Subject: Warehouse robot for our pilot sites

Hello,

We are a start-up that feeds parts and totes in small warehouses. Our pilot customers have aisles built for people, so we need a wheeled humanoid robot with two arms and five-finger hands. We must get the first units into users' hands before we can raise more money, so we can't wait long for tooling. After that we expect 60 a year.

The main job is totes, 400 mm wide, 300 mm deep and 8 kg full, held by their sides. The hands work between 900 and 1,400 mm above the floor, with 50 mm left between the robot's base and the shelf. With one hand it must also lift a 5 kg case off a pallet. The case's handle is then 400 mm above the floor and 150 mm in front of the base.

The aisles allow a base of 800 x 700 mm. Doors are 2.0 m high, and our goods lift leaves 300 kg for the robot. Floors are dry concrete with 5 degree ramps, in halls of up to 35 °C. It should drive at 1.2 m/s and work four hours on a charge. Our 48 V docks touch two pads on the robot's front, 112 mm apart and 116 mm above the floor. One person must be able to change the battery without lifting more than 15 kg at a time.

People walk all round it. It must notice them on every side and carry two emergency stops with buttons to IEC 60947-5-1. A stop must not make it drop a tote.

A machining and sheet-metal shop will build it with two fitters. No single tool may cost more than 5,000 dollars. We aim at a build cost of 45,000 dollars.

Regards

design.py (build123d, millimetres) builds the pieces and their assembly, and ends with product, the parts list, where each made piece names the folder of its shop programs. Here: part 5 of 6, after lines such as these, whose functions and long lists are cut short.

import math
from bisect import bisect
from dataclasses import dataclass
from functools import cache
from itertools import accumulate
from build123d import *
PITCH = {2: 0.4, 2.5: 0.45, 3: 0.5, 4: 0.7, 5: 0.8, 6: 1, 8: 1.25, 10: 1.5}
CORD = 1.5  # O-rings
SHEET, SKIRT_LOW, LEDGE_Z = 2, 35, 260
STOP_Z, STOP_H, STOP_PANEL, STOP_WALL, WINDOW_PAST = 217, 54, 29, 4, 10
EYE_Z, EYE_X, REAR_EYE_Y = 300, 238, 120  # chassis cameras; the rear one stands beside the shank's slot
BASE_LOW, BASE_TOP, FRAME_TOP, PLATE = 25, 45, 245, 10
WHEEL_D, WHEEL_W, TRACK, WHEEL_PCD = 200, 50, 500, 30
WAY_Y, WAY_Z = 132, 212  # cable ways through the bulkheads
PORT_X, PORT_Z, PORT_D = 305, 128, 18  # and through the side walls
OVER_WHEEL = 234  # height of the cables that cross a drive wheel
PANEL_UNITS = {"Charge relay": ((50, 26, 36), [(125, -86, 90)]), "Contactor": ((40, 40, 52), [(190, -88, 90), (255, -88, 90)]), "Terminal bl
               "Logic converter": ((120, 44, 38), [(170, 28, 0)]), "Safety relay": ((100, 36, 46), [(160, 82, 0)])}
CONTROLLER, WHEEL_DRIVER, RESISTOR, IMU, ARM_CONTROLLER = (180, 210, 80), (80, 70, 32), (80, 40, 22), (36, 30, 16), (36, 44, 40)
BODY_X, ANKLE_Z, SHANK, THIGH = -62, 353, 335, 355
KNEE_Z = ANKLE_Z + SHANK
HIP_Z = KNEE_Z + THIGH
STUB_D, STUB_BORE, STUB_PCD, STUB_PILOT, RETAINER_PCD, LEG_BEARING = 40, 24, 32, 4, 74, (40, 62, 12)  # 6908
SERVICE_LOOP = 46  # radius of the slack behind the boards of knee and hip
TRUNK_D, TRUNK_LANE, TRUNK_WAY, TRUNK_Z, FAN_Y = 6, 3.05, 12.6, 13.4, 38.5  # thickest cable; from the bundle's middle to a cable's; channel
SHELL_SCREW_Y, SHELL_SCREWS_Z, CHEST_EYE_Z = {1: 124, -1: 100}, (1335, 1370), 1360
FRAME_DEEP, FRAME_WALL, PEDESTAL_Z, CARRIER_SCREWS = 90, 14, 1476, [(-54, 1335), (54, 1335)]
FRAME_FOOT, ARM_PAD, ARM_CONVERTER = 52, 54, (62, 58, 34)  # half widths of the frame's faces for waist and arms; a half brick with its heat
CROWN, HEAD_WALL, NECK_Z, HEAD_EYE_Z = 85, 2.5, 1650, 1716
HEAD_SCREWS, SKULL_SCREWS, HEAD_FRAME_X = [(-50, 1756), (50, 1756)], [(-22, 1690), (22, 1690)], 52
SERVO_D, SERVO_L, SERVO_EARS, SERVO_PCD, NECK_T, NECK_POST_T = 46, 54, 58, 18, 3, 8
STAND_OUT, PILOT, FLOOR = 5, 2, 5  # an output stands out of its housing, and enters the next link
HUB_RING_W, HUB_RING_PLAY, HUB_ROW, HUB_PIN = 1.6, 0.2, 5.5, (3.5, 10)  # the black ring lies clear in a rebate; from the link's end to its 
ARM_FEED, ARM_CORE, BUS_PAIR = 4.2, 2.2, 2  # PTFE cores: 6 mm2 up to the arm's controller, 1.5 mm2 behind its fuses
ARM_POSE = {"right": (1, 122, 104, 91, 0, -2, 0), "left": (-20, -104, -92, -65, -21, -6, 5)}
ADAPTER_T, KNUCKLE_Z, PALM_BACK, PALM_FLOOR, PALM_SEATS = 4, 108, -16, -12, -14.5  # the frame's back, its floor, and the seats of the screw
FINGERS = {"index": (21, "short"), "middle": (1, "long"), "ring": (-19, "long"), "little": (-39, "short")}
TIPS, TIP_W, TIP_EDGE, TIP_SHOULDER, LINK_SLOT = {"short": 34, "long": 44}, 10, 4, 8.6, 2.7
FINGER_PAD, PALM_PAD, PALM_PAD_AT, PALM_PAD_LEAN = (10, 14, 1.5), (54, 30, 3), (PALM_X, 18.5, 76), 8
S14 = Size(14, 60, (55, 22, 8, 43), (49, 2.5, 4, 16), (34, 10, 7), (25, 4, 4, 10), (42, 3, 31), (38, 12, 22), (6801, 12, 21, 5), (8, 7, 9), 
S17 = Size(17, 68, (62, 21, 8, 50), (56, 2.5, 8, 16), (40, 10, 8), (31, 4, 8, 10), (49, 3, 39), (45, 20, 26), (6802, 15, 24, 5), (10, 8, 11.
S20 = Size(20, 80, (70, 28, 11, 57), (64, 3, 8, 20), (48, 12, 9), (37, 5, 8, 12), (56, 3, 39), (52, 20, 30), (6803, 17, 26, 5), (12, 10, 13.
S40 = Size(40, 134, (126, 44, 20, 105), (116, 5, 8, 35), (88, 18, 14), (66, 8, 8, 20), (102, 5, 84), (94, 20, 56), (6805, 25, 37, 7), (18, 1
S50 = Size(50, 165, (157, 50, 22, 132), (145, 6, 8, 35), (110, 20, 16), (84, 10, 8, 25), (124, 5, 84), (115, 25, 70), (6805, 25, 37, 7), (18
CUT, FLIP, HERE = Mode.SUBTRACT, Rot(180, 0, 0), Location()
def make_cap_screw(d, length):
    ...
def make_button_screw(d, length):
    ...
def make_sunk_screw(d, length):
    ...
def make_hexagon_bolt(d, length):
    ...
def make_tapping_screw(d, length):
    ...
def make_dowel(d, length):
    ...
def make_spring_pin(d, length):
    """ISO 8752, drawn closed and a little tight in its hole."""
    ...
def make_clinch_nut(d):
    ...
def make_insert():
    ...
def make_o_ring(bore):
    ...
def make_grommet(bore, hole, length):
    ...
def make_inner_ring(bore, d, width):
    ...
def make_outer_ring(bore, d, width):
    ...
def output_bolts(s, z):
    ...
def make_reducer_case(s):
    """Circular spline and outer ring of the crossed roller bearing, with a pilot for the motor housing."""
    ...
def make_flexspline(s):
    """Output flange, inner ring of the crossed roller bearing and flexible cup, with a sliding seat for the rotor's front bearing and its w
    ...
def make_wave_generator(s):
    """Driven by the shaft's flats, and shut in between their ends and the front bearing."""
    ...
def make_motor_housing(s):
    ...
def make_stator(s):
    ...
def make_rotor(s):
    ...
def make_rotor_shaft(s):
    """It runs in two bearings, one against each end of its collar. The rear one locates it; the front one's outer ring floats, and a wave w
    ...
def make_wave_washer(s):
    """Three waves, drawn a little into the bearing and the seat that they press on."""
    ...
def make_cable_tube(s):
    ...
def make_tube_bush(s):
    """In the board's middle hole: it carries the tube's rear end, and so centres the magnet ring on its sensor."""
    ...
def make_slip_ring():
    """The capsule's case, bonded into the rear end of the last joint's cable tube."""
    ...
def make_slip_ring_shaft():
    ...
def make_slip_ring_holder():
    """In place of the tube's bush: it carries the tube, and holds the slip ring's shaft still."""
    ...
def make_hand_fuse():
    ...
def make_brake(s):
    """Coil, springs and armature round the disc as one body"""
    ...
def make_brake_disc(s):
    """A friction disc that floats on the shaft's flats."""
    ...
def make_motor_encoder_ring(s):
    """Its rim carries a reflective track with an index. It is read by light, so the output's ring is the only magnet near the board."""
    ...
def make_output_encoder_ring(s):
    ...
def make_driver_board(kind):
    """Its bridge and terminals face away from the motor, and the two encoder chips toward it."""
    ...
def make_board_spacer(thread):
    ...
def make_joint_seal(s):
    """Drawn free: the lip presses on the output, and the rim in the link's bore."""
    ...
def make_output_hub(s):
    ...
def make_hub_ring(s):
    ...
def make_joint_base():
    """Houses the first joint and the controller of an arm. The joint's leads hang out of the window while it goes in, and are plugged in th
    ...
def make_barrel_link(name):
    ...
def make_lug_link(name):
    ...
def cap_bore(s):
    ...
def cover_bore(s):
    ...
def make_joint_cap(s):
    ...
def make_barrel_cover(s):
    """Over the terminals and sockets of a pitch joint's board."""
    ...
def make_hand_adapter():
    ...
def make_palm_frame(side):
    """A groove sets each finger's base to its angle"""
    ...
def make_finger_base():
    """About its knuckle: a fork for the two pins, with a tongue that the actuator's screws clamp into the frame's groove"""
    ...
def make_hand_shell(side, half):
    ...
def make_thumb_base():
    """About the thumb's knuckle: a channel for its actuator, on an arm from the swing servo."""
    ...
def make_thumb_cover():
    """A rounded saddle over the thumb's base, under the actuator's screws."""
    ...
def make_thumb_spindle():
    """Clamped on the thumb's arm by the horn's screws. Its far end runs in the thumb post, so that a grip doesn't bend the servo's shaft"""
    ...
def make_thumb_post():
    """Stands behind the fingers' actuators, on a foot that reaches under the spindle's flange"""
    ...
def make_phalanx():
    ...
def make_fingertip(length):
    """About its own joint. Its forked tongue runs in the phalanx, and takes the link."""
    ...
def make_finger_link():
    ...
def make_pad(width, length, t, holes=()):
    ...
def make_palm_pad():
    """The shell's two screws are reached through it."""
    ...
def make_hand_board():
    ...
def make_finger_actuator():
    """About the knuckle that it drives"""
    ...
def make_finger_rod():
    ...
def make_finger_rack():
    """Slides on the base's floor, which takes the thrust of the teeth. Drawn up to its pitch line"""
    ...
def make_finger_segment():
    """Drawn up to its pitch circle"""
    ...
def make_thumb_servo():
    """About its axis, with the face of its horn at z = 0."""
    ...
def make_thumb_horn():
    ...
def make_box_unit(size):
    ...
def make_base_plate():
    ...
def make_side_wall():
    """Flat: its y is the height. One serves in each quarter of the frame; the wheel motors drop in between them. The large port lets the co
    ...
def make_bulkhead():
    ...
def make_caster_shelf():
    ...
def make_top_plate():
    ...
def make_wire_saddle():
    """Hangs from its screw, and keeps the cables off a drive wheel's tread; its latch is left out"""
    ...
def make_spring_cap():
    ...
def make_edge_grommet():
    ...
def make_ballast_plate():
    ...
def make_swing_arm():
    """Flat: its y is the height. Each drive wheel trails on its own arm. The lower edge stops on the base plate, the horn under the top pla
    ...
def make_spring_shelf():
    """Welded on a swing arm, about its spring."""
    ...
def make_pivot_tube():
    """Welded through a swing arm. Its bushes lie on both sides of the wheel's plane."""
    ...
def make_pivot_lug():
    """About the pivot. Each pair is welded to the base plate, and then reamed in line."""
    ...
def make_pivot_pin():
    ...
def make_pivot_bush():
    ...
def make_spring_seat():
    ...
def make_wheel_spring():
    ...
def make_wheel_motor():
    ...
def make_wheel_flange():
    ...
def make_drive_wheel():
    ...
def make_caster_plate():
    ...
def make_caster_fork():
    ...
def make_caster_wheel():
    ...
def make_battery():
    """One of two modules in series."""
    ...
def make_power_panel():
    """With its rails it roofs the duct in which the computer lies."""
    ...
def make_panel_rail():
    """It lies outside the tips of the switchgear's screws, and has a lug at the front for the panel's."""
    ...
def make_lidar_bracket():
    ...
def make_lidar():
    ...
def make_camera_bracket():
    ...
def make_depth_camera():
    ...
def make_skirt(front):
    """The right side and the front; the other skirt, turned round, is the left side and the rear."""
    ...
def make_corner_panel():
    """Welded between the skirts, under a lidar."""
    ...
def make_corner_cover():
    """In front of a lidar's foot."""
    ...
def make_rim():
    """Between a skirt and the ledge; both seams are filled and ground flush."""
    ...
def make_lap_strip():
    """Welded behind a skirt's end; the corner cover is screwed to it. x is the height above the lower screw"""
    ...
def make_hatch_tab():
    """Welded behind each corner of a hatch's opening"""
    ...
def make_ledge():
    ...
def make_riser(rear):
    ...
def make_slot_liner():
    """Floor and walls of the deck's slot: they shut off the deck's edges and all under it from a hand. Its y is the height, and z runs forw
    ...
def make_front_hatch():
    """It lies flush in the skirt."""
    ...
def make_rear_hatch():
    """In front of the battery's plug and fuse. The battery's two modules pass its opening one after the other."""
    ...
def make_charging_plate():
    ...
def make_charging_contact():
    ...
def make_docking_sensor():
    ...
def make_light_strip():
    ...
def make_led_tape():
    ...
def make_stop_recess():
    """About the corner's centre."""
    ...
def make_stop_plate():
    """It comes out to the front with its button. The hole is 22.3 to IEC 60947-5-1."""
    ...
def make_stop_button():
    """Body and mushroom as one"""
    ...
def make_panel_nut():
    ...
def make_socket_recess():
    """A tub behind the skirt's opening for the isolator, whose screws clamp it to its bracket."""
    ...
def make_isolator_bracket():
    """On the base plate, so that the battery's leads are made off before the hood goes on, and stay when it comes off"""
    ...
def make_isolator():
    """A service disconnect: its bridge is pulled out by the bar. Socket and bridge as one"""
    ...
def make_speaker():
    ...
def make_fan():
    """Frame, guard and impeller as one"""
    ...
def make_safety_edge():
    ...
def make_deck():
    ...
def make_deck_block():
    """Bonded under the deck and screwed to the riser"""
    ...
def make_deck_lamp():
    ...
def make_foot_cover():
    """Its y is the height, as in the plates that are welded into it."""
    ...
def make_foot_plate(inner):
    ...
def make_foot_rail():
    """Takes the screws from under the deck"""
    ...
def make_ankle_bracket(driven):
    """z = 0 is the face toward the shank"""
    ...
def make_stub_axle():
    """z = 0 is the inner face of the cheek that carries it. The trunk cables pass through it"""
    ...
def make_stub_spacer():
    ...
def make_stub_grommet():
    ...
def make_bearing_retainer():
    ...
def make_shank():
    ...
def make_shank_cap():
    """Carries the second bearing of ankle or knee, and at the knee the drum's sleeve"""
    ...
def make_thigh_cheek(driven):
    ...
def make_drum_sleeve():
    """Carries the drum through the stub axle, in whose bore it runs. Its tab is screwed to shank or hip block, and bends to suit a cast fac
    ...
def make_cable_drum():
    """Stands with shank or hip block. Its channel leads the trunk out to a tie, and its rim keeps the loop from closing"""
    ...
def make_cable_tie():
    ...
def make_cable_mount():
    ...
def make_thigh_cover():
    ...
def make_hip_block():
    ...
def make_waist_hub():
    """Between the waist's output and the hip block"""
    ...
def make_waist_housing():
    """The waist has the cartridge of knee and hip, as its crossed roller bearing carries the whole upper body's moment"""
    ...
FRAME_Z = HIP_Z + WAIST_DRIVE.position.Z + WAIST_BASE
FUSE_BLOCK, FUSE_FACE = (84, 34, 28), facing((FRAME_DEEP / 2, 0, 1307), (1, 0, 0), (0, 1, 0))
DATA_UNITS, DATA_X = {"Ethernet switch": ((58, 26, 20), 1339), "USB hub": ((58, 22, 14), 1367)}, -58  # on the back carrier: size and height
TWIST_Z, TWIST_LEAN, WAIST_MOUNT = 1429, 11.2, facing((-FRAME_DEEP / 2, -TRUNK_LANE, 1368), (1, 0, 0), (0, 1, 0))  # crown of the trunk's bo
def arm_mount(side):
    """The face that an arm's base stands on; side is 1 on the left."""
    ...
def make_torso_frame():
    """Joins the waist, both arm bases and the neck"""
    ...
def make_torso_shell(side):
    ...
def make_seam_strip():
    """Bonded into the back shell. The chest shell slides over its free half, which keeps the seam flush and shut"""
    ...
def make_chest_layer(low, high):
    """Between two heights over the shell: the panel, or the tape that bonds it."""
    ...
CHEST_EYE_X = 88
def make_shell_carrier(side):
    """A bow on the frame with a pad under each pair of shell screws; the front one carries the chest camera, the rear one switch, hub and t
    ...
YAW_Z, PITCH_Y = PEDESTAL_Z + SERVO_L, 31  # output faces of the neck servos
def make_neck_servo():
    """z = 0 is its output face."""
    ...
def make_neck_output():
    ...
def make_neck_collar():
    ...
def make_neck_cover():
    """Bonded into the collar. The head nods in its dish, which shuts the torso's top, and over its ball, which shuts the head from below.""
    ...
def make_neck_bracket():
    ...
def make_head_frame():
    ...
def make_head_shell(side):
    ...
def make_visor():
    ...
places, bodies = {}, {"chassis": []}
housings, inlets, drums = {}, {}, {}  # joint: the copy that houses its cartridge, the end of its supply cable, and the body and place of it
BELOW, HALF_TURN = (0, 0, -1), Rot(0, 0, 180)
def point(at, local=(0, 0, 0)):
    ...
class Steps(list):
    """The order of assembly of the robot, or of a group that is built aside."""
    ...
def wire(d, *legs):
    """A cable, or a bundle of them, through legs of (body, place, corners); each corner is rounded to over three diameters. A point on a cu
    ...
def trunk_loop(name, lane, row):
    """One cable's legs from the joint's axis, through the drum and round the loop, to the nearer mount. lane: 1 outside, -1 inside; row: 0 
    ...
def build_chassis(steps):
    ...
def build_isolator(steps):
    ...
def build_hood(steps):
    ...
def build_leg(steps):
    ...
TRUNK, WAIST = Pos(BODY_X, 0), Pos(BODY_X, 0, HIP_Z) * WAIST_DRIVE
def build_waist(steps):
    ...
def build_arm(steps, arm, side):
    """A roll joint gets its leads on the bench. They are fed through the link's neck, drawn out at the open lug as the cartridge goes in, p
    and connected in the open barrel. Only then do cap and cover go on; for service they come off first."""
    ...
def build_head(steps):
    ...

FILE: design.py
def lay_harness():
    """The cables of chassis, leg and torso"""
    def lay(d, *corners):
        wire(d, ("chassis", HERE, corners))

    def both_ends(d, front, rear, last):
        """To a part at the front, and to its twin on the opposite corner."""
        lay(d, *front, *last)
        lay(d, *rear, *[(-x, -y, z) for x, y, z in last])

    def service_loop(name):
        """Half a turn of slack lies behind the board, so that the cartridge is plugged in outside its bore."""
        body, at, ((_, y, z), *_) = inlets[name]
        return (body, at, [(0, SERVICE_LOOP, z), (-SERVICE_LOOP, SERVICE_LOOP, z), (-SERVICE_LOOP, y, z)]), inlets[name]

    lay(8, (-316, -47, 105), (-316, -47, 168))  # link between the battery's modules
    lay(8, (-314, -70, 98), (-314, -92, 98), (-313, -128, PORT_Z), (-308, -148, PORT_Z), (-PORT_X, -200, PORT_Z), (-215, -200, PORT_Z), (-169, -200, 95), (-169, -232, 95))  # battery's plug, through the wall's grommet, to the isolator
    lay(8, (-152, -232, 95), (-152, -187, 95), (-152, -187, OVER_WHEEL), (-90, -230, OVER_WHEEL), (128, -230, OVER_WHEEL), (128, -180, 203), (128, -111, 203))  # isolator to the charge relay's battery stud
    lay(8, (138, -88, 200), (170, -88, 200))  # that stud to the first contactor
    lay(8, (210, -88, 200), (235, -88, 200))  # between the contactors
    lay(8, (275, -88, 200), (302, -88, 200), (302, -55, 200))  # switched 48 V to the terminal block
    lay(8, (-324, -47, 198), (-324, -47, 238), (60, -47, 238), (130, -44, 205), (280, -44, 205))  # battery's minus to the terminal block
    lay(3, (125, -61, 214), (125, -30, 214), (280, -30, 214))  # coil of the charge relay
    lay(3, (178, 64, 226), (178, -68, 226))  # safety relay to the first contactor: coil and mirror contact
    lay(3, (206, 64, 226), (206, -20, 226), (245, -50, 226), (245, -68, 226))  # and, on its other channel, to the second
    lay(3, (210, 88, 190), (326, 88, 190), (326, 88, 150), (295, 88, 150))  # and to the controller, which then brakes the axes
    lay(4, (116, -61, 204), (116, 6, 204))  # fused tap to logic converter
    lay(4.2, (323, -56, 116), (303, -62, 116), (303, -138, 116), (87, -138, 116), (87, -138, 200), (108, -150, 200), (108, -185, 200), (108, -246, OVER_WHEEL - 10), (60, -246, OVER_WHEEL), (-120, -246, OVER_WHEEL),
        (-169, -214, OVER_WHEEL), (-169, -214, 110), (-169, -232, 110))  # plus contact to the isolator's second pole
    lay(4.2, (-158, -232, 110), (-158, -214, 110), (-158, -214, OVER_WHEEL), (-116, -239, OVER_WHEEL), (140, -239, OVER_WHEEL), (140, -180, 212), (134, -130, 212), (134, -111, 212))  # and from it to the charge relay
    lay(4.2, (327, 60, 135), (327, 44, 205), (310, 44, 205))  # minus contact
    lay(4, (230, 20, 200), (280, 20, 200))  # logic 24 V
    lay(4, (210, 76, 195), (255, 76, 195), (255, 45, 195), (280, 45, 195))  # safety relay's supply and outputs
    lay(4, (310, 36, 200), (326, 36, 200), (326, 36, 150), (295, 36, 150))  # controller's supply and buses
    lay(6, (305, -55, 214), (305, -146, 216), (200, -146, 216), (200, -186, 216), (245, -186, 216), (245, -186, 185))  # right wheel driver
    lay(6, (308, 55, 222), (308, 146, 228), (205, 146, 216), (205, 180, 216), (205, 240, OVER_WHEEL), (-170, 240, OVER_WHEEL), (-245, 186, 208), (-245, 186, 185))  # left wheel driver
    lay(3, (150, 64, 226), (150, -20, 234), (160, -140, 220), (160, -194, 220), (225, -190, 202), (225, -190, 185))  # safety relay to the right driver's safe stop input
    lay(3, (120, 100, 226), (120, 140, 228), (120, 156, 214), (120, 180, 214), (120, 232, OVER_WHEEL), (-165, 232, OVER_WHEEL), (-225, 176, 202), (-225, 176, 185))  # and to the left one's
    lay(4, (-215, 190, 125), (-140, 190, 125), (-140, 210, 90), (-140, 210, 67))  # left wheel driver's 48 V terminals to the braking resistor
    for name, end in (("right", HERE), ("left", HALF_TURN)):
        wire(6, ("chassis", end, [(215, -181, 175), (48, -181, 175), (48, -120, 195)]), (f"{name} swing arm", end, [(15, -60, 195), (15, -60, WHEEL_D / 2 + 30)]))  # wheel motor, with brake and encoder
    both_ends(3, [(190, 100, 189), (190, 140, 189), (190, 152, 198), (190, 215, 198)], [(110, 78, 226), (96, 72, 228), (60, -20, 230), (-60, -62, 230), (-95, -70, 238), (-190, -149, 238), (-205, -152, 212), (-210, -200, 205)], [(245, 236, 180), (275.5, 236, 180), (275.5, 236, 215)])  # lidars' safety outputs to the safety relay
    both_ends(3, [(190, 64, 220), (190, 56, 224), (200, 30, 239), (150, -90, 239), (150, -145, 224), (165, -175, 214), (215, -172, 218)], [(110, 70, 222), (96, 64, 222), (60, 40, 222), (-60, 40, 226), (-95, 50, 238), (-178, 144, 238.5), (-196, 159, 214), (-222, 187, 218)], [(267, -232, STOP_Z)])  # stop buttons
    both_ends(4, [(250, 105, PORT_Z), (250, 130, PORT_Z), (PORT_X, 135, PORT_Z), (PORT_X, 210, PORT_Z)], [(115, -20, 150), (87, -20, 150), (87, -20, 200), (40, -35, 214), (-60, -85, 230), (-90, -100, 234), (-125, -125, 234), (-160, -151, 239), (-176, -152, 208), (-200, -200, 192)], [(280, 236, 170), (280, 236, 215)])  # lidars' supply and scans
    lay(4, (200, 105, 140), (200, 122, 140), (87, 116, 150), (87, 108, 236), (170, 75, 238), (170, 75, 290), (215, 38, EYE_Z), (EYE_X, 38, EYE_Z))  # front camera
    lay(4, (115, 0, 150), (87, 0, 150), (87, 0, 238), (163, 69, 238), (163, 69, 272), (60, 170, 272), (-170, 170, 272), (-205, REAR_EYE_Y + 38, EYE_Z), (-EYE_X, REAR_EYE_Y + 38, EYE_Z))  # rear camera
    lay(3, (200, 100, 210), (200, 112, 210), (330.5, 108, 205), (330.5, 108, 28), (338, 130, 28), (338, 150, SKIRT_LOW - 1))  # safety edge
    lay(3, (282, 55, 223), (282, 118, 230), (175, 122, 230), (175, 140, 230), (175, 152, 212), (175, 184, 212), (175, 184, 170))  # fan
    lay(3, (288, 0, 225), (288, 0, 240), (188, 70, 240), (188, 70, 268), (165, 8, 268), (148, 8, 268))  # inertial unit
    lay(3, (298, 20, 225), (298, 20, 240), (196, 78, 240), (196, 78, 335), (268, 0, 334), (282, 0, 343))  # deck lamp

    # The hood's own leads are clipped along its skirt and come down with it; they are plugged in through the front hatch.
    lay(3, (310, -42, 190), (327, -42, 190), (327, -160, 146), (327, -255, 146), (290, -289, 146), (-108, -289, 146), (-112, -267, 177), (-134, -267, 177))  # speaker
    for side in (-1, 1):  # corner lights
        lay(2, (310, side * 50, 190), (324, side * 50, 190), (321, side * 60, 170), (321, side * 110, 150), (327, side * 150, 134), (327, side * 200, 134), (322, side * 222, 134), (325.5, side * 236, 134))
        lay(2, (268, side * 290.5, 134), (250, side * 287, 132), (-250, side * 287, 132), (-268, side * 290.5, 134))

    # Up the leg: ankle, knee and hip drivers, then both 48 V cores and the data trunk to the torso. They lie in two rows: dx along the robot, row behind the first.
    wire(6, ("chassis", HERE, [(280, -10, 195), (100, -10, 195), (60, -60, 200), (-62, -125, 200), (-62, -140, 165), (-62, -183.5, 165), (-89, -183.5, 215), (-89, -183.5, 285)]), inlets["ankle"])
    def to_shank(dx, row, x, z):
        return [("chassis", HERE, [(x, 55, z), (x, WAY_Y, z), (40, WAY_Y, z), (BODY_X + dx, 140 - row, z), (BODY_X + dx, 140 - row, ANKLE_Z - row)]), ("shank", TRUNK, [(dx, -row, ANKLE_Z - row), (dx, -row, KNEE_Z - 170)])]

    def over_thigh(lane, layer, knee_fan, hip_fan):
        """From the shank through both loops into the hip block. Behind each board the cables fan out flat; a fan is the x and z of a cable's corners there, from the joint's axis outward."""
        back = [(body, at, [(*p[:3], *[tuple(-c for c in way) for way in p[3:]]) for p in points[::-1]]) for body, at, points in trunk_loop("hip", -lane, layer)[::-1]]
        return [("shank", TRUNK, [(x, FAN_Y, KNEE_Z + z) for x, z in knee_fan[::-1]]), *trunk_loop("knee", lane, layer), *back, ("hip block", TRUNK, [(x, FAN_Y, HIP_Z + z) for x, z in hip_fan])]

    def over_waist(u, row, tail):
        """The waist's twist spreads up the axis to the crown of a bow. From there the trunk comes down through its mount, and lies still from it to the terminals."""
        x, y, _ = tail[0]
        return ("torso", TRUNK, [(u, -row, 1260), (u, -row, FRAME_Z + FRAME_WALL), (u + TWIST_LEAN, y, TWIST_Z + u), (x, y, TWIST_Z + u), *tail])

    # The four that cross the thigh are continuous-flex cables for a moving radius of five diameters. They are tied on both drums and both mounts, with the leg straight.
    # The three that go on through the waist also bear a twist of 360 degrees a metre, and are tied to the back carrier with the waist at 0.
    wire(6, *to_shank(-3.2, 5.4, 290, 201.5), ("shank", TRUNK, [(SERVICE_LOOP, 40.6, KNEE_Z - 80)]), *service_loop("knee"))
    (_, round_board, loop), plug = service_loop("hip")
    wire(6, *to_shank(6.3, 0, 288, 221), *over_thigh(-1, 0, [(0, 5.5), (34, -3), (34, -100)], [(2, -5.5), (-50, 24)]), ("hip block", round_board, loop[1:]), plug)
    for d, (dx, row, x, z), u, over, tail in ((6, (-6.3, 0, 302, 195), -3.2, over_thigh(-1, 1, [(-2.5, -0.5), (-47, -32), (-47, -100)], [(-1.5, 1.5), (-6.5, 50)]), [(-32.6, 0, 1334), (-4, 10, 1334), (16, 10, 1334), (FRAME_DEEP / 2, 21, 1320)]),
                                              (6, (0, 0, 296, 208), 3.1, over_thigh(1, 1, [(4, -0.5), (-9.5, -100)], [(4.5, 2), (-0.5, 50)]), [(-38.6, 0, 1327), (-4, 10, 1327), (12, 10, 1327), (FRAME_DEEP / 2, 17, 1314)]),
                                              (4.5, (3.2, 4.4, 290, 214.5), 0, over_thigh(1, 0, [(9, 3), (4, -42), (4, -100)], [(6.5, -3), (20, 16), (12, 44)]), [(-38.6, -5.4, 1308), (-68, -5.4, 1308), (-68, -5.4, 1326)])):
        wire(d, *to_shank(dx, row, x, z), *over, ("hip block", TRUNK, [(u, -row, HIP_Z + 86 - row / 2)]), over_waist(u, row, tail))
    board = WAIST.position.Z - S40.board_z
    wire(6, ("torso", TRUNK, [(45, 7, 1318), (0, 7, 1318), (0, 7, board + 38)]), inlets["waist"])  # waist driver
    for side in (-1, 1):
        wire(6, ("torso", TRUNK, [(59, side * 42, 1313), (59, side * 75, 1313), (31, side * 75, 1313)]))  # 48 V into an arm's converter
        for x, z in ((3, 1309), (-3, 1315)):
            wire(ARM_FEED, ("torso", TRUNK, [(-31, side * 75, z), (-60, side * 75, z), (-60, side * 20, z), (x, side * 20, z)]), ("torso", TRUNK * arm_mount(side), [(x, 0, -28), (x, 0, 0)]))  # 24 V to the arm's controller
        wire(3, ("torso", TRUNK, [(-70, side * 12, 1326), (-70, side * 12, 1312), (8, side * 14, 1312)]), ("torso", TRUNK * arm_mount(side), [(8, 0, -28), (8, 0, 0)]))  # its data
    wire(3, ("torso", TRUNK, [(31, -81, 1322), (70, -81, 1319), (70, -42, 1319)]))  # 24 V from the right converter to the fuse block's fourth way
    wire(3, ("torso", TRUNK, [(45, -34, 1321), (-50, -34, 1321), (-68, -46, 1321), (-68, -46, 1345), (-68, -29, 1345)]))  # and from it to the switch
    wire(3, ("torso", TRUNK, [(-78, 0, 1339), (-92, 0, 1339), (-92, 0, 1367), (-72, 0, 1367)]))  # the trunk's USB pairs and its 24 V pair go on to the hub
    wire(4, ("torso", TRUNK, [(-65, 22, 1378), (-65, 14, 1396), (62, 14, 1396), (70, 38, 1384), (72, 38, CHEST_EYE_Z), (CHEST_EYE_X, 38, CHEST_EYE_Z)]))  # chest camera
    wire(3, ("torso", TRUNK, [(45, 28, 1318), (-25, 28, 1318), (-25, 7, 1405), (-62, 7, 1405), (-62, 7, 1492), (-22, 7, 1492)]))  # yaw servo
    wire(3, ("torso", TRUNK, [(23, 0, 1495), (42, 0, 1495), (30, -35, 1500)]), ("neck", TRUNK, [(3, -35, 1505), (3, -35, NECK_Z - 30), (20.5, -35, NECK_Z), (20.5, PITCH_Y - SERVO_L, NECK_Z)]))  # on to the pitch servo
    wire(4, ("torso", TRUNK, [(-65, -7, 1378), (-62, -7, 1492), (-36, -36, 1498)]), ("neck", TRUNK, [(-3, -35, 1505), (-3, -35, NECK_Z)]), ("head", TRUNK, [(10, -38, HEAD_EYE_Z), (HEAD_FRAME_X, -38, HEAD_EYE_Z)]))  # head camera


def build_robot():
    order = Steps()
    for stage in (build_chassis, build_isolator, build_hood, build_leg, build_waist):
        stage(order)
    build_arm(order, "right", -1)
    build_arm(order, "left", 1)
    build_head(order)
    lay_harness()
    return order


def copies(name, piece):
    return [at * piece for at in places[name]]


def made(folder, material, finish, **more):
    return {"folder": folder, "material": material, "finish": finish, **more}


def bought(name, material, finish, grams, *threads):
    return {"bought": name, "material": material, "finish": finish, "grams": grams, **({"threads": [t for group in threads for t in group]} if threads else {})}


def tapped(where, d, depth, male=False, pitch=None):
    return [{"male": male, "d": d, "pitch": pitch or PITCH[d], "from": point(at), "to": point(at, (0, 0, -depth))} for at in where]


if __name__ == "__main__":
    order = build_robot()
    assembly = Compound(children=[
        *copies("Base plate", make_base_plate()),  # Base plate
        *copies("Side wall", make_side_wall()),  # Side wall
        *copies("Bulkhead", make_bulkhead()),  # Bulkhead
        *copies("Caster shelf", make_caster_shelf()),  # Caster shelf
        *copies("Top plate", make_top_plate()),  # Top plate
        *copies("Ballast plate", make_ballast_plate()),  # Ballast plate
        *copies("Swing arm", make_swing_arm()),  # Swing arm
        *copies("Spring shelf", make_spring_shelf()),  # Spring shelf
        *copies("Pivot tube", make_pivot_tube()),  # Pivot tube
        *copies("Pivot lug", make_pivot_lug()),  # Pivot lug
        *copies("Pivot pin", make_pivot_pin()),  # Pivot pin
        *copies("Spring seat", make_spring_seat()),  # Spring seat
        *copies("Wheel spring", make_wheel_spring()),  # Wheel spring
        *copies("Spring cap", make_spring_cap()),  # Spring cap
        *copies("Power panel", make_power_panel()),  # Power panel
        *copies("Panel rail", make_panel_rail()),  # Panel rail
        *copies("Lidar bracket", make_lidar_bracket()),  # Lidar bracket
        *copies("Camera bracket", make_camera_bracket()),  # Camera bracket
        *copies("Neck bracket", make_neck_bracket()),  # Neck bracket
        *copies("Head frame", make_head_frame()),  # Head frame
        *copies("Front skirt", make_skirt(True)),  # Front skirt
        *copies("Rear skirt", make_skirt(False)),  # Rear skirt
        *copies("Front hatch", make_front_hatch()),  # Front hatch
        *copies("Rear hatch", make_rear_hatch()),  # Rear hatch
        *copies("Corner cover", make_corner_cover()),  # Corner cover
        *copies("Rim", make_rim()),  # Rim
        *copies("Corner panel", make_corner_panel()),  # Corner panel
        *copies("Lap strip", make_lap_strip()),  # Lap strip
        *copies("Hatch tab", make_hatch_tab()),  # Hatch tab
        *copies("Ledge", make_ledge()),  # Ledge
        *copies("Riser", make_riser(False)),  # Riser
        *copies("Rear riser", make_riser(True)),  # Rear riser
        *copies("Slot liner", make_slot_liner()),  # Slot liner
        *copies("Front light strip", make_light_strip()),  # Front light strip
        *copies("Rear light strip", make_light_strip()),  # Rear light strip
        *copies("Stop recess", make_stop_recess()),  # Stop recess
        *copies("Stop plate", make_stop_plate()),  # Stop plate
        *copies("Socket recess", make_socket_recess()),  # Socket recess
        *copies("Isolator bracket", make_isolator_bracket()),  # Isolator bracket
        *copies("Deck", make_deck()),  # Deck
        *copies("Deck block", make_deck_block()),  # Deck block
        *copies("Foot cover", make_foot_cover()),  # Foot cover
        *copies("Foot cheek", make_foot_plate(True)),  # Foot cheek
        *copies("Foot end", make_foot_plate(False)),  # Foot end
        *copies("Foot rail", make_foot_rail()),  # Foot rail
        *copies("Ankle drive bracket", make_ankle_bracket(True)),  # Ankle drive bracket
        *copies("Ankle bearing bracket", make_ankle_bracket(False)),  # Ankle bearing bracket
        *copies("Stub axle", make_stub_axle()),  # Stub axle
        *copies("Stub spacer", make_stub_spacer()),  # Stub spacer
        *copies("Bearing retainer", make_bearing_retainer()),  # Bearing retainer
        *copies("Shank", make_shank()),  # Shank
        *copies("Right thigh cheek", make_thigh_cheek(True)),  # Right thigh cheek
        *copies("Shank cap", make_shank_cap()),  # Shank cap
        *copies("Left thigh cheek", make_thigh_cheek(False)),  # Left thigh cheek
        *copies("Thigh cover", make_thigh_cover()),  # Thigh cover
        *copies("Drum sleeve", make_drum_sleeve()),  # Drum sleeve
        *copies("Cable drum", make_cable_drum()),  # Cable drum
        *copies("Hip block", make_hip_block()),  # Hip block
        *copies("Waist hub", make_waist_hub()),  # Waist hub
        *copies("Waist housing", make_waist_housing()),  # Waist housing
        *copies("Torso frame", make_torso_frame()),  # Torso frame
        *copies("Joint base", make_joint_base()),  # Joint base
        *copies("Chest shell", make_torso_shell(1)),  # Chest shell
        *copies("Chest carrier", make_shell_carrier(1)),  # Chest carrier
        *copies("Back shell", make_torso_shell(-1)),  # Back shell
        *copies("Back carrier", make_shell_carrier(-1)),  # Back carrier
        *copies("Seam strip", make_seam_strip()),  # Seam strip
        *copies("Panel tape", make_chest_layer(0.1, 1.1)),  # Panel tape
        *copies("Chest panel", make_chest_layer(1.15, 2.6)),  # Chest panel
        *copies("Neck collar", make_neck_collar()),  # Neck collar
        *copies("Neck cover", make_neck_cover()),  # Neck cover
        *copies("Head front", make_head_shell(1)),  # Head front
        *copies("Head back", make_head_shell(-1)),  # Head back
        *copies("Visor", make_visor()),  # Visor
        *copies("Shoulder link", make_barrel_link("Shoulder link")),  # Shoulder link
        *copies("Elbow link", make_barrel_link("Elbow link")),  # Elbow link
        *copies("Wrist link", make_barrel_link("Wrist link")),  # Wrist link
        *copies("Upper arm", make_lug_link("Upper arm")),  # Upper arm
        *copies("Forearm", make_lug_link("Forearm")),  # Forearm
        *copies("Flange link", make_lug_link("Flange link")),  # Flange link
        *copies("Motor housing 14", make_motor_housing(S14)),  # Motor housing 14
        *copies("Rotor shaft 14", make_rotor_shaft(S14)),  # Rotor shaft 14
        *copies("Cable tube 14", make_cable_tube(S14)),  # Cable tube 14
        *copies("Reducer case 14", make_reducer_case(S14)),  # Reducer case 14
        *copies("Flexspline 14", make_flexspline(S14)),  # Flexspline 14
        *copies("Wave generator 14", make_wave_generator(S14)),  # Wave generator 14
        *copies("Stator 14", make_stator(S14)),  # Stator 14
        *copies("Rotor 14", make_rotor(S14)),  # Rotor 14
        *copies("Motor encoder ring 14", make_motor_encoder_ring(S14)),  # Motor encoder ring 14
        *copies("Output encoder ring 14", make_output_encoder_ring(S14)),  # Output encoder ring 14
        *copies("Joint seal 14", make_joint_seal(S14)),  # Joint seal 14
        *copies("Grommet 14", make_grommet(S14.tube[1], S14.grommet_d, FLOOR)),  # Grommet 14
        *copies("Cap O-ring 14", make_o_ring(cap_bore(S14) - 2 * CORD)),  # Cap O-ring 14
        *copies("Cover O-ring 14", make_o_ring(cover_bore(S14) - 2 * CORD)),  # Cover O-ring 14
        *copies("Output hub 14", make_output_hub(S14)),  # Output hub 14
        *copies("Hub ring 14", make_hub_ring(S14)),  # Hub ring 14
        *copies("Joint cap 14", make_joint_cap(S14)),  # Joint cap 14
        *copies("Barrel cover 14", make_barrel_cover(S14)),  # Barrel cover 14
        *copies("Bearing 6801 inner ring", make_inner_ring(*S14.bearing[1:])),  # Bearing 6801 inner ring
        *copies("Bearing 6801 outer ring", make_outer_ring(*S14.bearing[1:])),  # Bearing 6801 outer ring
        *copies("Wave washer 6801", make_wave_washer(S14)),  # Wave washer 6801
        *copies("Motor housing 17", make_motor_housing(S17)),  # Motor housing 17
        *copies("Rotor shaft 17", make_rotor_shaft(S17)),  # Rotor shaft 17
        *copies("Cable tube 17", make_cable_tube(S17)),  # Cable tube 17
        *copies("Reducer case 17", make_reducer_case(S17)),  # Reducer case 17
        *copies("Flexspline 17", make_flexspline(S17)),  # Flexspline 17
        *copies("Wave generator 17", make_wave_generator(S17)),  # Wave generator 17
        *copies("Stator 17", make_stator(S17)),  # Stator 17
        *copies("Rotor 17", make_rotor(S17)),  # Rotor 17
        *copies("Brake 17", make_brake(S17)),  # Brake 17
        *copies("Brake disc 17", make_brake_disc(S17)),  # Brake disc 17
        *copies("Motor encoder ring 17", make_motor_encoder_ring(S17)),  # Motor encoder ring 17
        *copies("Output encoder ring 17", make_output_encoder_ring(S17)),  # Output encoder ring 17
        *copies("Joint seal 17", make_joint_seal(S17)),  # Joint seal 17
        *copies("Grommet 17", make_grommet(S17.tube[1], S17.grommet_d, FLOOR)),  # Grommet 17
        *copies("Cap O-ring 17", make_o_ring(cap_bore(S17) - 2 * CORD)),  # Cap O-ring 17
        *copies("Cover O-ring 17", make_o_ring(cover_bore(S17) - 2 * CORD)),  # Cover O-ring 17
        *copies("Output hub 17", make_output_hub(S17)),  # Output hub 17
        *copies("Hub ring 17", make_hub_ring(S17)),  # Hub ring 17
        *copies("Joint cap 17", make_joint_cap(S17)),  # Joint cap 17
        *copies("Barrel cover 17", make_barrel_cover(S17)),  # Barrel cover 17
        *copies("Bearing 6802 inner ring", make_inner_ring(*S17.bearing[1:])),  # Bearing 6802 inner ring
        *copies("Bearing 6802 outer ring", make_outer_ring(*S17.bearing[1:])),  # Bearing 6802 outer ring
        *copies("Wave washer 6802", make_wave_washer(S17)),  # Wave washer 6802
        *copies("Motor housing 20", make_motor_housing(S20)),  # Motor housing 20
        *copies("Rotor shaft 20", make_rotor_shaft(S20)),  # Rotor shaft 20
        *copies("Cable tube 20", make_cable_tube(S20)),  # Cable tube 20
        *copies("Reducer case 20", make_reducer_case(S20)),  # Reducer case 20
        *copies("Flexspline 20", make_flexspline(S20)),  # Flexspline 20
        *copies("Wave generator 20", make_wave_generator(S20)),  # Wave generator 20
        *copies("Stator 20", make_stator(S20)),  # Stator 20
        *copies("Rotor 20", make_rotor(S20)),  # Rotor 20
        *copies("Brake 20", make_brake(S20)),  # Brake 20
        *copies("Brake disc 20", make_brake_disc(S20)),  # Brake disc 20
        *copies("Motor encoder ring 20", make_motor_encoder_ring(S20)),  # Motor encoder ring 20
        *copies("Output encoder ring 20", make_output_encoder_ring(S20)),  # Output encoder ring 20
        *copies("Joint seal 20", make_joint_seal(S20)),  # Joint seal 20
        *copies("Grommet 20", make_grommet(S20.tube[1], S20.grommet_d, FLOOR)),  # Grommet 20
        *copies("Cap O-ring 20", make_o_ring(cap_bore(S20) - 2 * CORD)),  # Cap O-ring 20
        *copies("Cover O-ring 20", make_o_ring(cover_bore(S20) - 2 * CORD)),  # Cover O-ring 20
        *copies("Output hub 20", make_output_hub(S20)),  # Output hub 20
        *copies("Hub ring 20", make_hub_ring(S20)),  # Hub ring 20
        *copies("Joint cap 20", make_joint_cap(S20)),  # Joint cap 20
        *copies("Barrel cover 20", make_barrel_cover(S20)),  # Barrel cover 20
        *copies("Bearing 6803 inner ring", make_inner_ring(*S20.bearing[1:])),  # Bearing 6803 inner ring
        *copies("Bearing 6803 outer ring", make_outer_ring(*S20.bearing[1:])),  # Bearing 6803 outer ring
        *copies("Wave washer 6803", make_wave_washer(S20)),  # Wave washer 6803
        *copies("Motor housing 40", make_motor_housing(S40)),  # Motor housing 40
        *copies("Rotor shaft 40", make_rotor_shaft(S40)),  # Rotor shaft 40
        *copies("Cable tube 40", make_cable_tube(S40)),  # Cable tube 40
        *copies("Reducer case 40", make_reducer_case(S40)),  # Reducer case 40
        *copies("Flexspline 40", make_flexspline(S40)),  # Flexspline 40
        *copies("Wave generator 40", make_wave_generator(S40)),  # Wave generator 40
        *copies("Stator 40", make_stator(S40)),  # Stator 40
        *copies("Rotor 40", make_rotor(S40)),  # Rotor 40
        *copies("Brake 40", make_brake(S40)),  # Brake 40
        *copies("Brake disc 40", make_brake_disc(S40)),  # Brake disc 40
        *copies("Motor encoder ring 40", make_motor_encoder_ring(S40)),  # Motor encoder ring 40
        *copies("Output encoder ring 40", make_output_encoder_ring(S40)),  # Output encoder ring 40
        *copies("Joint seal 40", make_joint_seal(S40)),  # Joint seal 40
        *copies("Bearing 6805 inner ring", make_inner_ring(*S40.bearing[1:])),  # Bearing 6805 inner ring
        *copies("Bearing 6805 outer ring", make_outer_ring(*S40.bearing[1:])),  # Bearing 6805 outer ring
        *copies("Wave washer 6805", make_wave_washer(S40)),  # Wave washer 6805
        *copies("Motor housing 50", make_motor_housing(S50)),  # Motor housing 50
        *copies("Rotor shaft 50", make_rotor_shaft(S50)),  # Rotor shaft 50
        *copies("Cable tube 50", make_cable_tube(S50)),  # Cable tube 50
        *copies("Reducer case 50", make_reducer_case(S50)),  # Reducer case 50
        *copies("Flexspline 50", make_flexspline(S50)),  # Flexspline 50
        *copies("Wave generator 50", make_wave_generator(S50)),  # Wave generator 50
        *copies("Stator 50", make_stator(S50)),  # Stator 50
        *copies("Rotor 50", make_rotor(S50)),  # Rotor 50
        *copies("Brake 50", make_brake(S50)),  # Brake 50
        *copies("Brake disc 50", make_brake_disc(S50)),  # Brake disc 50
        *copies("Motor encoder ring 50", make_motor_encoder_ring(S50)),  # Motor encoder ring 50
        *copies("Output encoder ring 50", make_output_encoder_ring(S50)),  # Output encoder ring 50
        *copies("Joint seal 50", make_joint_seal(S50)),  # Joint seal 50
        *copies("Bearing 6908 inner ring", make_inner_ring(*LEG_BEARING)),  # Bearing 6908 inner ring
        *copies("Bearing 6908 outer ring", make_outer_ring(*LEG_BEARING)),  # Bearing 6908 outer ring
        *copies("Board spacer M2", make_board_spacer(2)),  # Board spacer M2
        *copies("Board spacer M3", make_board_spacer(3)),  # Board spacer M3
        *copies("Tube bush 8", make_tube_bush(S14)),  # Tube bush 8
        *copies("Tube bush 10", make_tube_bush(S17)),  # Tube bush 10
        *copies("Tube bush 12", make_tube_bush(S20)),  # Tube bush 12
        *copies("Tube bush 18", make_tube_bush(S40)),  # Tube bush 18
        *copies("Slip ring", make_slip_ring()),  # Slip ring
        *copies("Slip ring shaft", make_slip_ring_shaft()),  # Slip ring shaft
        *copies("Slip ring holder", make_slip_ring_holder()),  # Slip ring holder
        *copies("Hand fuse", make_hand_fuse()),  # Hand fuse
        *copies("Wrist driver board", make_driver_board("Wrist")),  # Wrist driver board
        *copies("Arm driver board", make_driver_board("Arm")),  # Arm driver board
        *copies("Leg driver board", make_driver_board("Leg")),  # Leg driver board
        *copies("Hand board", make_hand_board()),  # Hand board
        *copies("Hand adapter", make_hand_adapter()),  # Hand adapter
        *copies("Thumb base", make_thumb_base()),  # Thumb base
        *copies("Thumb spindle", make_thumb_spindle()),  # Thumb spindle
        *copies("Thumb post", make_thumb_post()),  # Thumb post
        *copies("Finger base", make_finger_base()),  # Finger base
        *copies("Thumb cover", make_thumb_cover()),  # Thumb cover
        *copies("Phalanx", make_phalanx()),  # Phalanx
        *copies("Right palm frame", make_palm_frame(-1)),  # Right palm frame
        *copies("Right hand back", make_hand_shell(-1, "back")),  # Right hand back
        *copies("Right hand palm", make_hand_shell(-1, "palm")),  # Right hand palm
        *copies("Left palm frame", make_palm_frame(1)),  # Left palm frame
        *copies("Left hand back", make_hand_shell(1, "back")),  # Left hand back
        *copies("Left hand palm", make_hand_shell(1, "palm")),  # Left hand palm
        *copies("Short fingertip", make_fingertip(TIPS["short"])),  # Short fingertip
        *copies("Long fingertip", make_fingertip(TIPS["long"])),  # Long fingertip
        *copies("Finger link", make_finger_link()),  # Finger link
        *copies("Finger pad", make_pad(*FINGER_PAD)),  # Finger pad
        *copies("Palm pad", make_palm_pad()),  # Palm pad
        *copies("Finger actuator", make_finger_actuator()),  # Finger actuator
        *copies("Finger rod", make_finger_rod()),  # Finger rod
        *copies("Finger rack", make_finger_rack()),  # Finger rack

        *copies("Finger segment", make_finger_segment()),  # Finger segment
        *copies("Thumb servo", make_thumb_servo()),  # Thumb servo
        *copies("Thumb horn", make_thumb_horn()),  # Thumb horn
        *copies("Neck servo", make_neck_servo()),  # Neck servo
        *copies("Neck output", make_neck_output()),  # Neck output
        *copies("Wheel motor", make_wheel_motor()),  # Wheel motor
        *copies("Wheel flange", make_wheel_flange()),  # Wheel flange
        *copies("Drive wheel", make_drive_wheel()),  # Drive wheel
        *copies("Caster plate", make_caster_plate()),  # Caster plate
        *copies("Caster fork", make_caster_fork()),  # Caster fork
        *copies("Caster wheel", make_caster_wheel()),  # Caster wheel
        *copies("Pivot bush", make_pivot_bush()),  # Pivot bush
        *copies("Battery", make_battery()),  # Battery
        *copies("Edge controller", make_box_unit(CONTROLLER)),  # Edge controller
        *copies("Charge relay", make_box_unit(PANEL_UNITS["Charge relay"][0])),  # Charge relay
        *copies("Contactor", make_box_unit(PANEL_UNITS["Contactor"][0])),  # Contactor
        *copies("Terminal block", make_box_unit(PANEL_UNITS["Terminal block"][0])),  # Terminal block
        *copies("Arm converter", make_box_unit(ARM_CONVERTER)),  # Arm converter
        *copies("Logic converter", make_box_unit(PANEL_UNITS["Logic converter"][0])),  # Logic converter
        *copies("Safety relay", make_box_unit(PANEL_UNITS["Safety relay"][0])),  # Safety relay
        *copies("Wheel driver", make_box_unit(WHEEL_DRIVER)),  # Wheel driver
        *copies("Braking resistor", make_box_unit(RESISTOR)),  # Braking resistor
        *copies("Inertial unit", make_box_unit(IMU)),  # Inertial unit
        *copies("Arm controller", make_box_unit(ARM_CONTROLLER)),  # Arm controller
        *copies("Torso fuse block", make_box_unit(FUSE_BLOCK)),  # Torso fuse block
        *copies("Ethernet switch", make_box_unit(DATA_UNITS["Ethernet switch"][0])),  # Ethernet switch
        *copies("USB hub", make_box_unit(DATA_UNITS["USB hub"][0])),  # USB hub
        *copies("Lidar", make_lidar()),  # Lidar
        *copies("Depth camera", make_depth_camera()),  # Depth camera
        *copies("Charging plate", make_charging_plate()),  # Charging plate
        *copies("Charging contact", make_charging_contact()),  # Charging contact
        *copies("Docking sensor", make_docking_sensor()),  # Docking sensor
        *copies("LED tape", make_led_tape()),  # LED tape
        *copies("Stop button", make_stop_button()),  # Stop button
        *copies("Isolator", make_isolator()),  # Isolator
        *copies("Deck lamp", make_deck_lamp()),  # Deck lamp
        *copies("Panel nut", make_panel_nut()),  # Panel nut
        *copies("Speaker", make_speaker()),  # Speaker
        *copies("Fan", make_fan()),  # Fan
        *copies("Safety edge", make_safety_edge()),  # Safety edge
        *copies("Edge grommet", make_edge_grommet()),  # Edge grommet
        *copies("Wall grommet", make_grommet(14, PORT_D, PLATE + 1.5)),  # Wall grommet
        *copies("Cable mount", make_cable_mount()),  # Cable mount
        *copies("Cable tie", make_cable_tie()),  # Cable tie
        *copies("Wire saddle", make_wire_saddle()),  # Wire saddle
        *copies("Clinch nut M3", make_clinch_nut(3)),  # Clinch nut M3
        *copies("Insert M3", make_insert()),  # Insert M3
        *copies("Hand grommet", make_grommet(6, 9, ADAPTER_T - 0.1)),  # Hand grommet
        *copies("Stub grommet", make_stub_grommet()),  # Stub grommet
        *copies("Neck grommet", make_grommet(11, 14, NECK_T + 0.5)),  # Neck grommet
        *copies("Button screw M3x6", make_button_screw(3, 6)),  # Button screw M3x6
        *copies("Button screw M4x6", make_button_screw(4, 6)),  # Button screw M4x6
        *copies("Button screw M4x8", make_button_screw(4, 8)),  # Button screw M4x8
        *copies("Button screw M3x8, thread lock", make_button_screw(3, 8)),  # Button screw M3x8, thread lock
        *copies("Button screw M4x10, thread lock", make_button_screw(4, 10)),  # Button screw M4x10, thread lock
        *copies("Cap screw M2x5", make_cap_screw(2, 5)),  # Cap screw M2x5
        *copies("Cap screw M2x6", make_cap_screw(2, 6)),  # Cap screw M2x6
        *copies("Cap screw M2x8", make_cap_screw(2, 8)),  # Cap screw M2x8
        *copies("Cap screw M2x10", make_cap_screw(2, 10)),  # Cap screw M2x10
        *copies("Cap screw M2x12", make_cap_screw(2, 12)),  # Cap screw M2x12
        *copies("Cap screw M2x16", make_cap_screw(2, 16)),  # Cap screw M2x16
        *copies("Cap screw M2.5x8", make_cap_screw(2.5, 8)),  # Cap screw M2.5x8
        *copies("Cap screw M2.5x16", make_cap_screw(2.5, 16)),  # Cap screw M2.5x16
        *copies("Cap screw M3x6", make_cap_screw(3, 6)),  # Cap screw M3x6
        *copies("Cap screw M3x8", make_cap_screw(3, 8)),  # Cap screw M3x8
        *copies("Cap screw M3x10", make_cap_screw(3, 10)),  # Cap screw M3x10
        *copies("Cap screw M3x16", make_cap_screw(3, 16)),  # Cap screw M3x16
        *copies("Cap screw M3x20", make_cap_screw(3, 20)),  # Cap screw M3x20
        *copies("Cap screw M4x8", make_cap_screw(4, 8)),  # Cap screw M4x8
        *copies("Cap screw M4x10", make_cap_screw(4, 10)),  # Cap screw M4x10
        *copies("Cap screw M4x12", make_cap_screw(4, 12)),  # Cap screw M4x12
        *copies("Cap screw M4x20", make_cap_screw(4, 20)),  # Cap screw M4x20
        *copies("Cap screw M4x25", make_cap_screw(4, 25)),  # Cap screw M4x25
        *copies("Cap screw M4x45", make_cap_screw(4, 45)),  # Cap screw M4x45
        *copies("Cap screw M5x12", make_cap_screw(5, 12)),  # Cap screw M5x12
        *copies("Cap screw M5x35", make_cap_screw(5, 35)),  # Cap screw M5x35
        *copies("Cap screw M6x16", make_cap_screw(6, 16)),  # Cap screw M6x16
        *copies("Cap screw M6x20", make_cap_screw(6, 20)),  # Cap screw M6x20
        *copies("Cap screw M6x25", make_cap_screw(6, 25)),  # Cap screw M6x25
        *copies("Cap screw M6x35", make_cap_screw(6, 35)),  # Cap screw M6x35
        *copies("Cap screw M8x12", make_cap_screw(8, 12)),  # Cap screw M8x12
        *copies("Cap screw M8x20", make_cap_screw(8, 20)),  # Cap screw M8x20
        *copies("Cap screw M10x25", make_cap_screw(10, 25)),  # Cap screw M10x25
        *copies("Cap screw M10x35", make_cap_screw(10, 35)),  # Cap screw M10x35
        *copies("Cap screw M10x55", make_cap_screw(10, 55)),  # Cap screw M10x55
        *copies("Hexagon bolt M6x45", make_hexagon_bolt(6, 45)),  # Hexagon bolt M6x45
        *copies("Dowel 2x6", make_dowel(2, 6)),  # Dowel 2x6
        *copies("Dowel 2x12", make_dowel(2, 12)),  # Dowel 2x12
        *copies("Dowel 2x16", make_dowel(2, 16)),  # Dowel 2x16
        *copies("Dowel 4x12", make_dowel(4, 12)),  # Dowel 4x12
        *copies("Spring pin 3.5x10", make_spring_pin(*HUB_PIN)),  # Spring pin 3.5x10
        *copies("Sunk screw M3x8", make_sunk_screw(3, 8)),  # Sunk screw M3x8
        *copies("Sunk screw M3x10", make_sunk_screw(3, 10)),  # Sunk screw M3x10
        *copies("Sunk screw M6x16", make_sunk_screw(6, 16)),  # Sunk screw M6x16
        *copies("Tapping screw 2.9x13", make_tapping_screw(2.9, 13)),  # Tapping screw 2.9x13
        *copies("Tapping screw 3.5x13", make_tapping_screw(3.5, 13)),  # Tapping screw 3.5x13
    ])

    STEEL, PANEL_STEEL, ALLOY, SHEET_ALLOY, CASTING, ACETAL = "mild steel S235", "steel DC01", "aluminium 6061-T6", "aluminium 5052-H32", "aluminium A356", "acetal (POM)"
    WHITE, BLACK, GREY = "#dedede paint", "#2e2e30 paint", "dark grey paint"
    hands = lambda travel, swing: {f"{arm} {digit}": travel for arm in ARM_POSE for digit in FINGERS} | {f"{arm} thumb swing": swing for arm in ARM_POSE}
    arms = lambda *angles: {f"{arm} arm {k + 1}": -side * angle - ARM_POSE[arm][k] for arm, side in (("right", -1), ("left", 1)) for k, angle in enumerate(angles)}
    product = {
        "name": "Wheeled humanoid warehouse robot",
        "yearly": 60,
        "pieces": {
            "Base plate": made("base_plate", STEEL, GREY),
            "Side wall": made("side_wall", STEEL, GREY),
            "Bulkhead": made("bulkhead", STEEL, GREY),
            "Caster shelf": made("caster_shelf", STEEL, GREY),
            "Top plate": made("top_plate", STEEL, GREY),
            "Ballast plate": made("ballast_plate", STEEL, GREY),
            "Swing arm": made("swing_arm", STEEL, GREY),
            "Spring shelf": made("spring_shelf", STEEL, GREY),
            "Pivot tube": made("pivot_tube", STEEL, GREY),
            "Pivot lug": made("pivot_lug", STEEL, GREY),
            "Pivot pin": made("pivot_pin", "hardened shaft steel", "steel"),
            "Spring seat": made("spring_seat", ACETAL, "black plastic"),
            "Wheel spring": made("wheel_spring", "spring steel", "blackened steel"),
            "Spring cap": made("spring_cap", STEEL, GREY),
            "Power panel": made("power_panel", SHEET_ALLOY, "aluminium"),
            "Panel rail": made("panel_rail", STEEL, GREY),
            "Lidar bracket": made("lidar_bracket", SHEET_ALLOY, "aluminium"),
            "Camera bracket": made("camera_bracket", SHEET_ALLOY, "aluminium"),
            "Neck bracket": made("neck_bracket", STEEL, BLACK),
            "Head frame": made("head_frame", SHEET_ALLOY, BLACK),
            "Front skirt": made("front_skirt", PANEL_STEEL, WHITE),
            "Rear skirt": made("rear_skirt", PANEL_STEEL, WHITE),
            "Front hatch": made("front_hatch", PANEL_STEEL, WHITE),
            "Rear hatch": made("rear_hatch", PANEL_STEEL, WHITE),
            "Corner cover": made("corner_cover", PANEL_STEEL, WHITE),
            "Rim": made("rim", STEEL, WHITE),
            "Corner panel": made("corner_panel", PANEL_STEEL, WHITE),
            "Lap strip": made("lap_strip", PANEL_STEEL, WHITE),
            "Hatch tab": made("hatch_tab", PANEL_STEEL, WHITE),
            "Ledge": made("ledge", PANEL_STEEL, WHITE),
            "Riser": made("riser", PANEL_STEEL, WHITE),
            "Rear riser": made("rear_riser", PANEL_STEEL, WHITE),
            "Slot liner": made("slot_liner", SHEET_ALLOY, BLACK),
            "Front light strip": made("light_strip", "acrylic", "#f4f01e plastic"),
            "Rear light strip": made("light_strip", "acrylic", "#b4b4b4 plastic"),
            "Stop recess": made("stop_recess", "resin", "#a8a8a8 paint"),
            "Stop plate": made("stop_plate", PANEL_STEEL, WHITE),
            "Socket recess": made("socket_recess", "resin", "#8a8a8a paint"),
            "Isolator bracket": made("isolator_bracket", SHEET_ALLOY, "aluminium"),
            "Deck": made("deck", "ABS", "#2e2e30 plastic"),
            "Deck block": made("deck_block", "ABS", "black plastic"),
            "Foot cover": made("foot_cover", SHEET_ALLOY, WHITE),
            "Foot cheek": made("foot_cheek", SHEET_ALLOY, WHITE),
            "Foot end": made("foot_end", SHEET_ALLOY, WHITE),
            "Foot rail": made("foot_rail", SHEET_ALLOY, WHITE),
            "Ankle drive bracket": made("ankle_drive_bracket", ALLOY, "aluminium"),
            "Ankle bearing bracket": made("ankle_bearing_bracket", ALLOY, "aluminium"),
            "Stub axle": made("stub_axle", "steel C45", "blackened steel"),
            "Stub spacer": made("stub_spacer", ALLOY, "aluminium"),
            "Bearing retainer": made("bearing_retainer", PANEL_STEEL, "blackened steel"),
            "Shank": made("shank", CASTING, BLACK),
            "Right thigh cheek": made("right_thigh_cheek", ALLOY, WHITE),
            "Shank cap": made("shank_cap", ALLOY, "black anodised aluminium"),
            "Left thigh cheek": made("left_thigh_cheek", ALLOY, WHITE),
            "Thigh cover": made("thigh_cover", "ABS", WHITE),
            "Drum sleeve": made("drum_sleeve", ACETAL, "black plastic"),
            "Cable drum": made("cable_drum", ACETAL, "black plastic"),
            "Hip block": made("hip_block", CASTING, BLACK),
            "Waist hub": made("waist_hub", ALLOY, "aluminium"),
            "Waist housing": made("waist_housing", ALLOY, "aluminium"),
            "Torso frame": made("torso_frame", ALLOY, "aluminium"),
            "Joint base": made("joint_base", ALLOY, WHITE),
            "Chest shell": made("chest_shell", "ABS", WHITE),
            "Chest carrier": made("chest_carrier", "PETG", "grey plastic"),
            "Back shell": made("back_shell", "ABS", WHITE),
            "Back carrier": made("back_carrier", "PETG", "grey plastic"),
            "Seam strip": made("seam_strip", "resin", "white plastic"),
            "Panel tape": bought("double-sided acrylic foam tape, 1 mm, die cut", "foam", "black rubber", 12),
            "Chest panel": made("chest_panel", "resin", "#1c1c1e plastic"),
            "Neck collar": made("neck_collar", ALLOY, GREY),
            "Neck cover": made("neck_cover", "resin", WHITE),
            "Head front": made("head_front", "resin", WHITE),
            "Head back": made("head_back", "resin", WHITE),
            "Visor": made("visor", "resin", "#38383a plastic"),
            "Shoulder link": made("shoulder_link", CASTING, WHITE),
            "Elbow link": made("elbow_link", CASTING, WHITE),
            "Wrist link": made("wrist_link", CASTING, WHITE),
            "Upper arm": made("upper_arm", CASTING, WHITE),
            "Forearm": made("forearm", CASTING, WHITE),
            "Flange link": made("flange_link", CASTING, WHITE),
            "Motor housing 14": made("motor_housing_14", ALLOY, "aluminium"),
            "Rotor shaft 14": made("rotor_shaft_14", "steel C45", "steel"),
            "Cable tube 14": made("cable_tube_14", ALLOY, "aluminium"),
            "Reducer case 14": bought("strain wave reducer size 14, 100:1, hollow, with crossed roller bearing", "steel", "steel", 150),
            "Flexspline 14": bought("strain wave reducer size 14, 100:1, hollow, with crossed roller bearing", "steel", "steel", 90, tapped(output_bolts(S14, 0), S14.output_bolts[1], S14.output[1] - 2)),
            "Wave generator 14": bought("strain wave reducer size 14, 100:1, hollow, with crossed roller bearing", "steel", "blackened steel", 35),
            "Stator 14": bought("frameless motor 38 x 12, 24 V 75 W, 0.19 N m", "steel", "copper", 55),
            "Rotor 14": bought("frameless motor 38 x 12, 24 V 75 W, 0.19 N m", "steel", "blackened steel", 14),
            "Motor encoder ring 14": bought("reflective code ring with index, on its hub, size 14", "aluminium", "chrome", 3),
            "Output encoder ring 14": bought("NdFeB encoder magnet ring, magnetised across, size 14", "steel", "nickel", 4),
            "Joint seal 14": bought("flanged lip seal, size 14", "rubber NBR", "black rubber", 9),
            "Grommet 14": bought("rubber grommet sleeve for a 14 hole", "rubber NBR", "black rubber", 1),
            "Cap O-ring 14": {"bought": "ORING 35x1.5"},
            "Cover O-ring 14": {"bought": "ORING 49x1.5"},
            "Output hub 14": made("output_hub_14", ALLOY, WHITE),
            "Hub ring 14": made("hub_ring_14", ACETAL, "black plastic"),
            "Joint cap 14": made("joint_cap_14", ACETAL, "black plastic"),
            "Barrel cover 14": made("barrel_cover_14", ACETAL, "#dedede plastic"),
            "Bearing 6801 inner ring": {"bought": "BEARING 6801"},
            "Bearing 6801 outer ring": {"bought": "BEARING 6801"},
            "Wave washer 6801": bought("wave spring washer for ball bearings, 20.6 x 16.8 x 0.25, 2.4 free, 30 N at 1.5", "spring steel", "blackened steel", 0.2) | {"flexible": True},
            "Motor housing 17": made("motor_housing_17", ALLOY, "aluminium"),
            "Rotor shaft 17": made("rotor_shaft_17", "steel C45", "steel"),
            "Cable tube 17": made("cable_tube_17", ALLOY, "aluminium"),
            "Reducer case 17": bought("strain wave reducer size 17, 120:1, hollow, with crossed roller bearing", "steel", "steel", 200),
            "Flexspline 17": bought("strain wave reducer size 17, 120:1, hollow, with crossed roller bearing", "steel", "steel", 125, tapped(output_bolts(S17, 0), S17.output_bolts[1], S17.output[1] - 2)),
            "Wave generator 17": bought("strain wave reducer size 17, 120:1, hollow, with crossed roller bearing", "steel", "blackened steel", 50),
            "Stator 17": bought("frameless motor 45 x 20, 24 V 150 W, 0.36 N m", "steel", "copper", 125),
            "Rotor 17": bought("frameless motor 45 x 20, 24 V 150 W, 0.36 N m", "steel", "blackened steel", 32),
            "Brake 17": bought("spring-applied disc brake 24 V, 0.4 N m", "steel", "zinc steel", 45),
            "Brake disc 17": bought("spring-applied disc brake 24 V, 0.4 N m", "steel", "blackened steel", 8),
            "Motor encoder ring 17": bought("reflective code ring with index, on its hub, size 17", "aluminium", "chrome", 3),
            "Output encoder ring 17": bought("NdFeB encoder magnet ring, magnetised across, size 17", "steel", "nickel", 4),
            "Joint seal 17": bought("flanged lip seal, size 17", "rubber NBR", "black rubber", 9),
            "Grommet 17": bought("rubber grommet sleeve for a 16 hole", "rubber NBR", "black rubber", 1),
            "Cap O-ring 17": {"bought": "ORING 41x1.5"},
            "Cover O-ring 17": {"bought": "ORING 57x1.5"},
            "Output hub 17": made("output_hub_17", ALLOY, WHITE),
            "Hub ring 17": made("hub_ring_17", ACETAL, "black plastic"),
            "Joint cap 17": made("joint_cap_17", ACETAL, "black plastic"),
            "Barrel cover 17": made("barrel_cover_17", ACETAL, "#dedede plastic"),
            "Bearing 6802 inner ring": {"bought": "BEARING 6802"},
            "Bearing 6802 outer ring": {"bought": "BEARING 6802"},
            "Wave washer 6802": bought("wave spring washer for ball bearings, 23.6 x 19.2 x 0.3, 2.5 free, 42 N at 1.5", "spring steel", "blackened steel", 0.4) | {"flexible": True},
            "Motor housing 20": made("motor_housing_20", ALLOY, "aluminium"),
            "Rotor shaft 20": made("rotor_shaft_20", "steel C45", "steel"),
            "Cable tube 20": made("cable_tube_20", ALLOY, "aluminium"),
            "Reducer case 20": bought("strain wave reducer size 20, 160:1, hollow, with crossed roller bearing", "steel", "steel", 280),
            "Flexspline 20": bought("strain wave reducer size 20, 160:1, hollow, with crossed roller bearing", "steel", "steel", 180, tapped(output_bolts(S20, 0), S20.output_bolts[1], S20.output[1] - 2)),
            "Wave generator 20": bought("strain wave reducer size 20, 160:1, hollow, with crossed roller bearing", "steel", "blackened steel", 75),
            "Stator 20": bought("frameless motor 52 x 20, 24 V 250 W, 0.55 N m", "steel", "copper", 165),
            "Rotor 20": bought("frameless motor 52 x 20, 24 V 250 W, 0.55 N m", "steel", "blackened steel", 45),
            "Brake 20": bought("spring-applied disc brake 24 V, 0.7 N m", "steel", "zinc steel", 60),
            "Brake disc 20": bought("spring-applied disc brake 24 V, 0.7 N m", "steel", "blackened steel", 9),
            "Motor encoder ring 20": bought("reflective code ring with index, on its hub, size 20", "aluminium", "chrome", 3),
            "Output encoder ring 20": bought("NdFeB encoder magnet ring, magnetised across, size 20", "steel", "nickel", 4),
            "Joint seal 20": bought("flanged lip seal, size 20", "rubber NBR", "black rubber", 9),
            "Grommet 20": bought("rubber grommet sleeve for an 18 hole", "rubber NBR", "black rubber", 1),
            "Cap O-ring 20": {"bought": "ORING 49x1.5"},
            "Cover O-ring 20": {"bought": "ORING 69x1.5"},
            "Output hub 20": made("output_hub_20", ALLOY, WHITE),
            "Hub ring 20": made("hub_ring_20", ACETAL, "black plastic"),
            "Joint cap 20": made("joint_cap_20", ACETAL, "black plastic"),
            "Barrel cover 20": made("barrel_cover_20", ACETAL, "#dedede plastic"),
            "Bearing 6803 inner ring": {"bought": "BEARING 6803"},
            "Bearing 6803 outer ring": {"bought": "BEARING 6803"},
            "Wave washer 6803": bought("wave spring washer for ball bearings, 25.6 x 20.8 x 0.35, 2.5 free, 57 N at 1.5", "spring steel", "blackened steel", 0.5) | {"flexible": True},
            "Motor housing 40": made("motor_housing_40", ALLOY, "aluminium"),
            "Rotor shaft 40": made("rotor_shaft_40", "steel C45", "steel"),
            "Cable tube 40": made("cable_tube_40", ALLOY, "aluminium"),
            "Reducer case 40": bought("strain wave reducer size 40, 160:1, hollow, with crossed roller bearing", "steel", "steel", 1900),
            "Flexspline 40": bought("strain wave reducer size 40, 160:1, hollow, with crossed roller bearing", "steel", "steel", 1250, tapped(output_bolts(S40, 0), S40.output_bolts[1], S40.output[1] - 2)),
            "Wave generator 40": bought("strain wave reducer size 40, 160:1, hollow, with crossed roller bearing", "steel", "blackened steel", 450),
            "Stator 40": bought("frameless motor 94 x 20, 48 V 600 W, 2.4 N m", "steel", "copper", 620),
            "Rotor 40": bought("frameless motor 94 x 20, 48 V 600 W, 2.4 N m", "steel", "blackened steel", 200),
            "Brake 40": bought("spring-applied disc brake 48 V, 3.2 N m", "steel", "zinc steel", 300),
            "Brake disc 40": bought("spring-applied disc brake 48 V, 3.2 N m", "steel", "blackened steel", 40),
            "Motor encoder ring 40": bought("reflective code ring with index, on its hub, size 40", "aluminium", "chrome", 3),
            "Output encoder ring 40": bought("NdFeB encoder magnet ring, magnetised across, size 40", "steel", "nickel", 4),
            "Joint seal 40": bought("flanged lip seal, size 40", "rubber NBR", "black rubber", 30),
            "Bearing 6805 inner ring": {"bought": "BEARING 6805"},
            "Bearing 6805 outer ring": {"bought": "BEARING 6805"},
            "Wave washer 6805": bought("wave spring washer for ball bearings, 36.6 x 29.6 x 0.5, 3.4 free, 117 N at 2", "spring steel", "blackened steel", 1.4) | {"flexible": True},
            "Motor housing 50": made("motor_housing_50", ALLOY, "aluminium"),
            "Rotor shaft 50": made("rotor_shaft_50", "steel C45", "steel"),
            "Cable tube 50": made("cable_tube_50", ALLOY, "aluminium"),
            "Reducer case 50": bought("strain wave reducer size 50, 160:1, hollow, with crossed roller bearing", "steel", "steel", 3200),
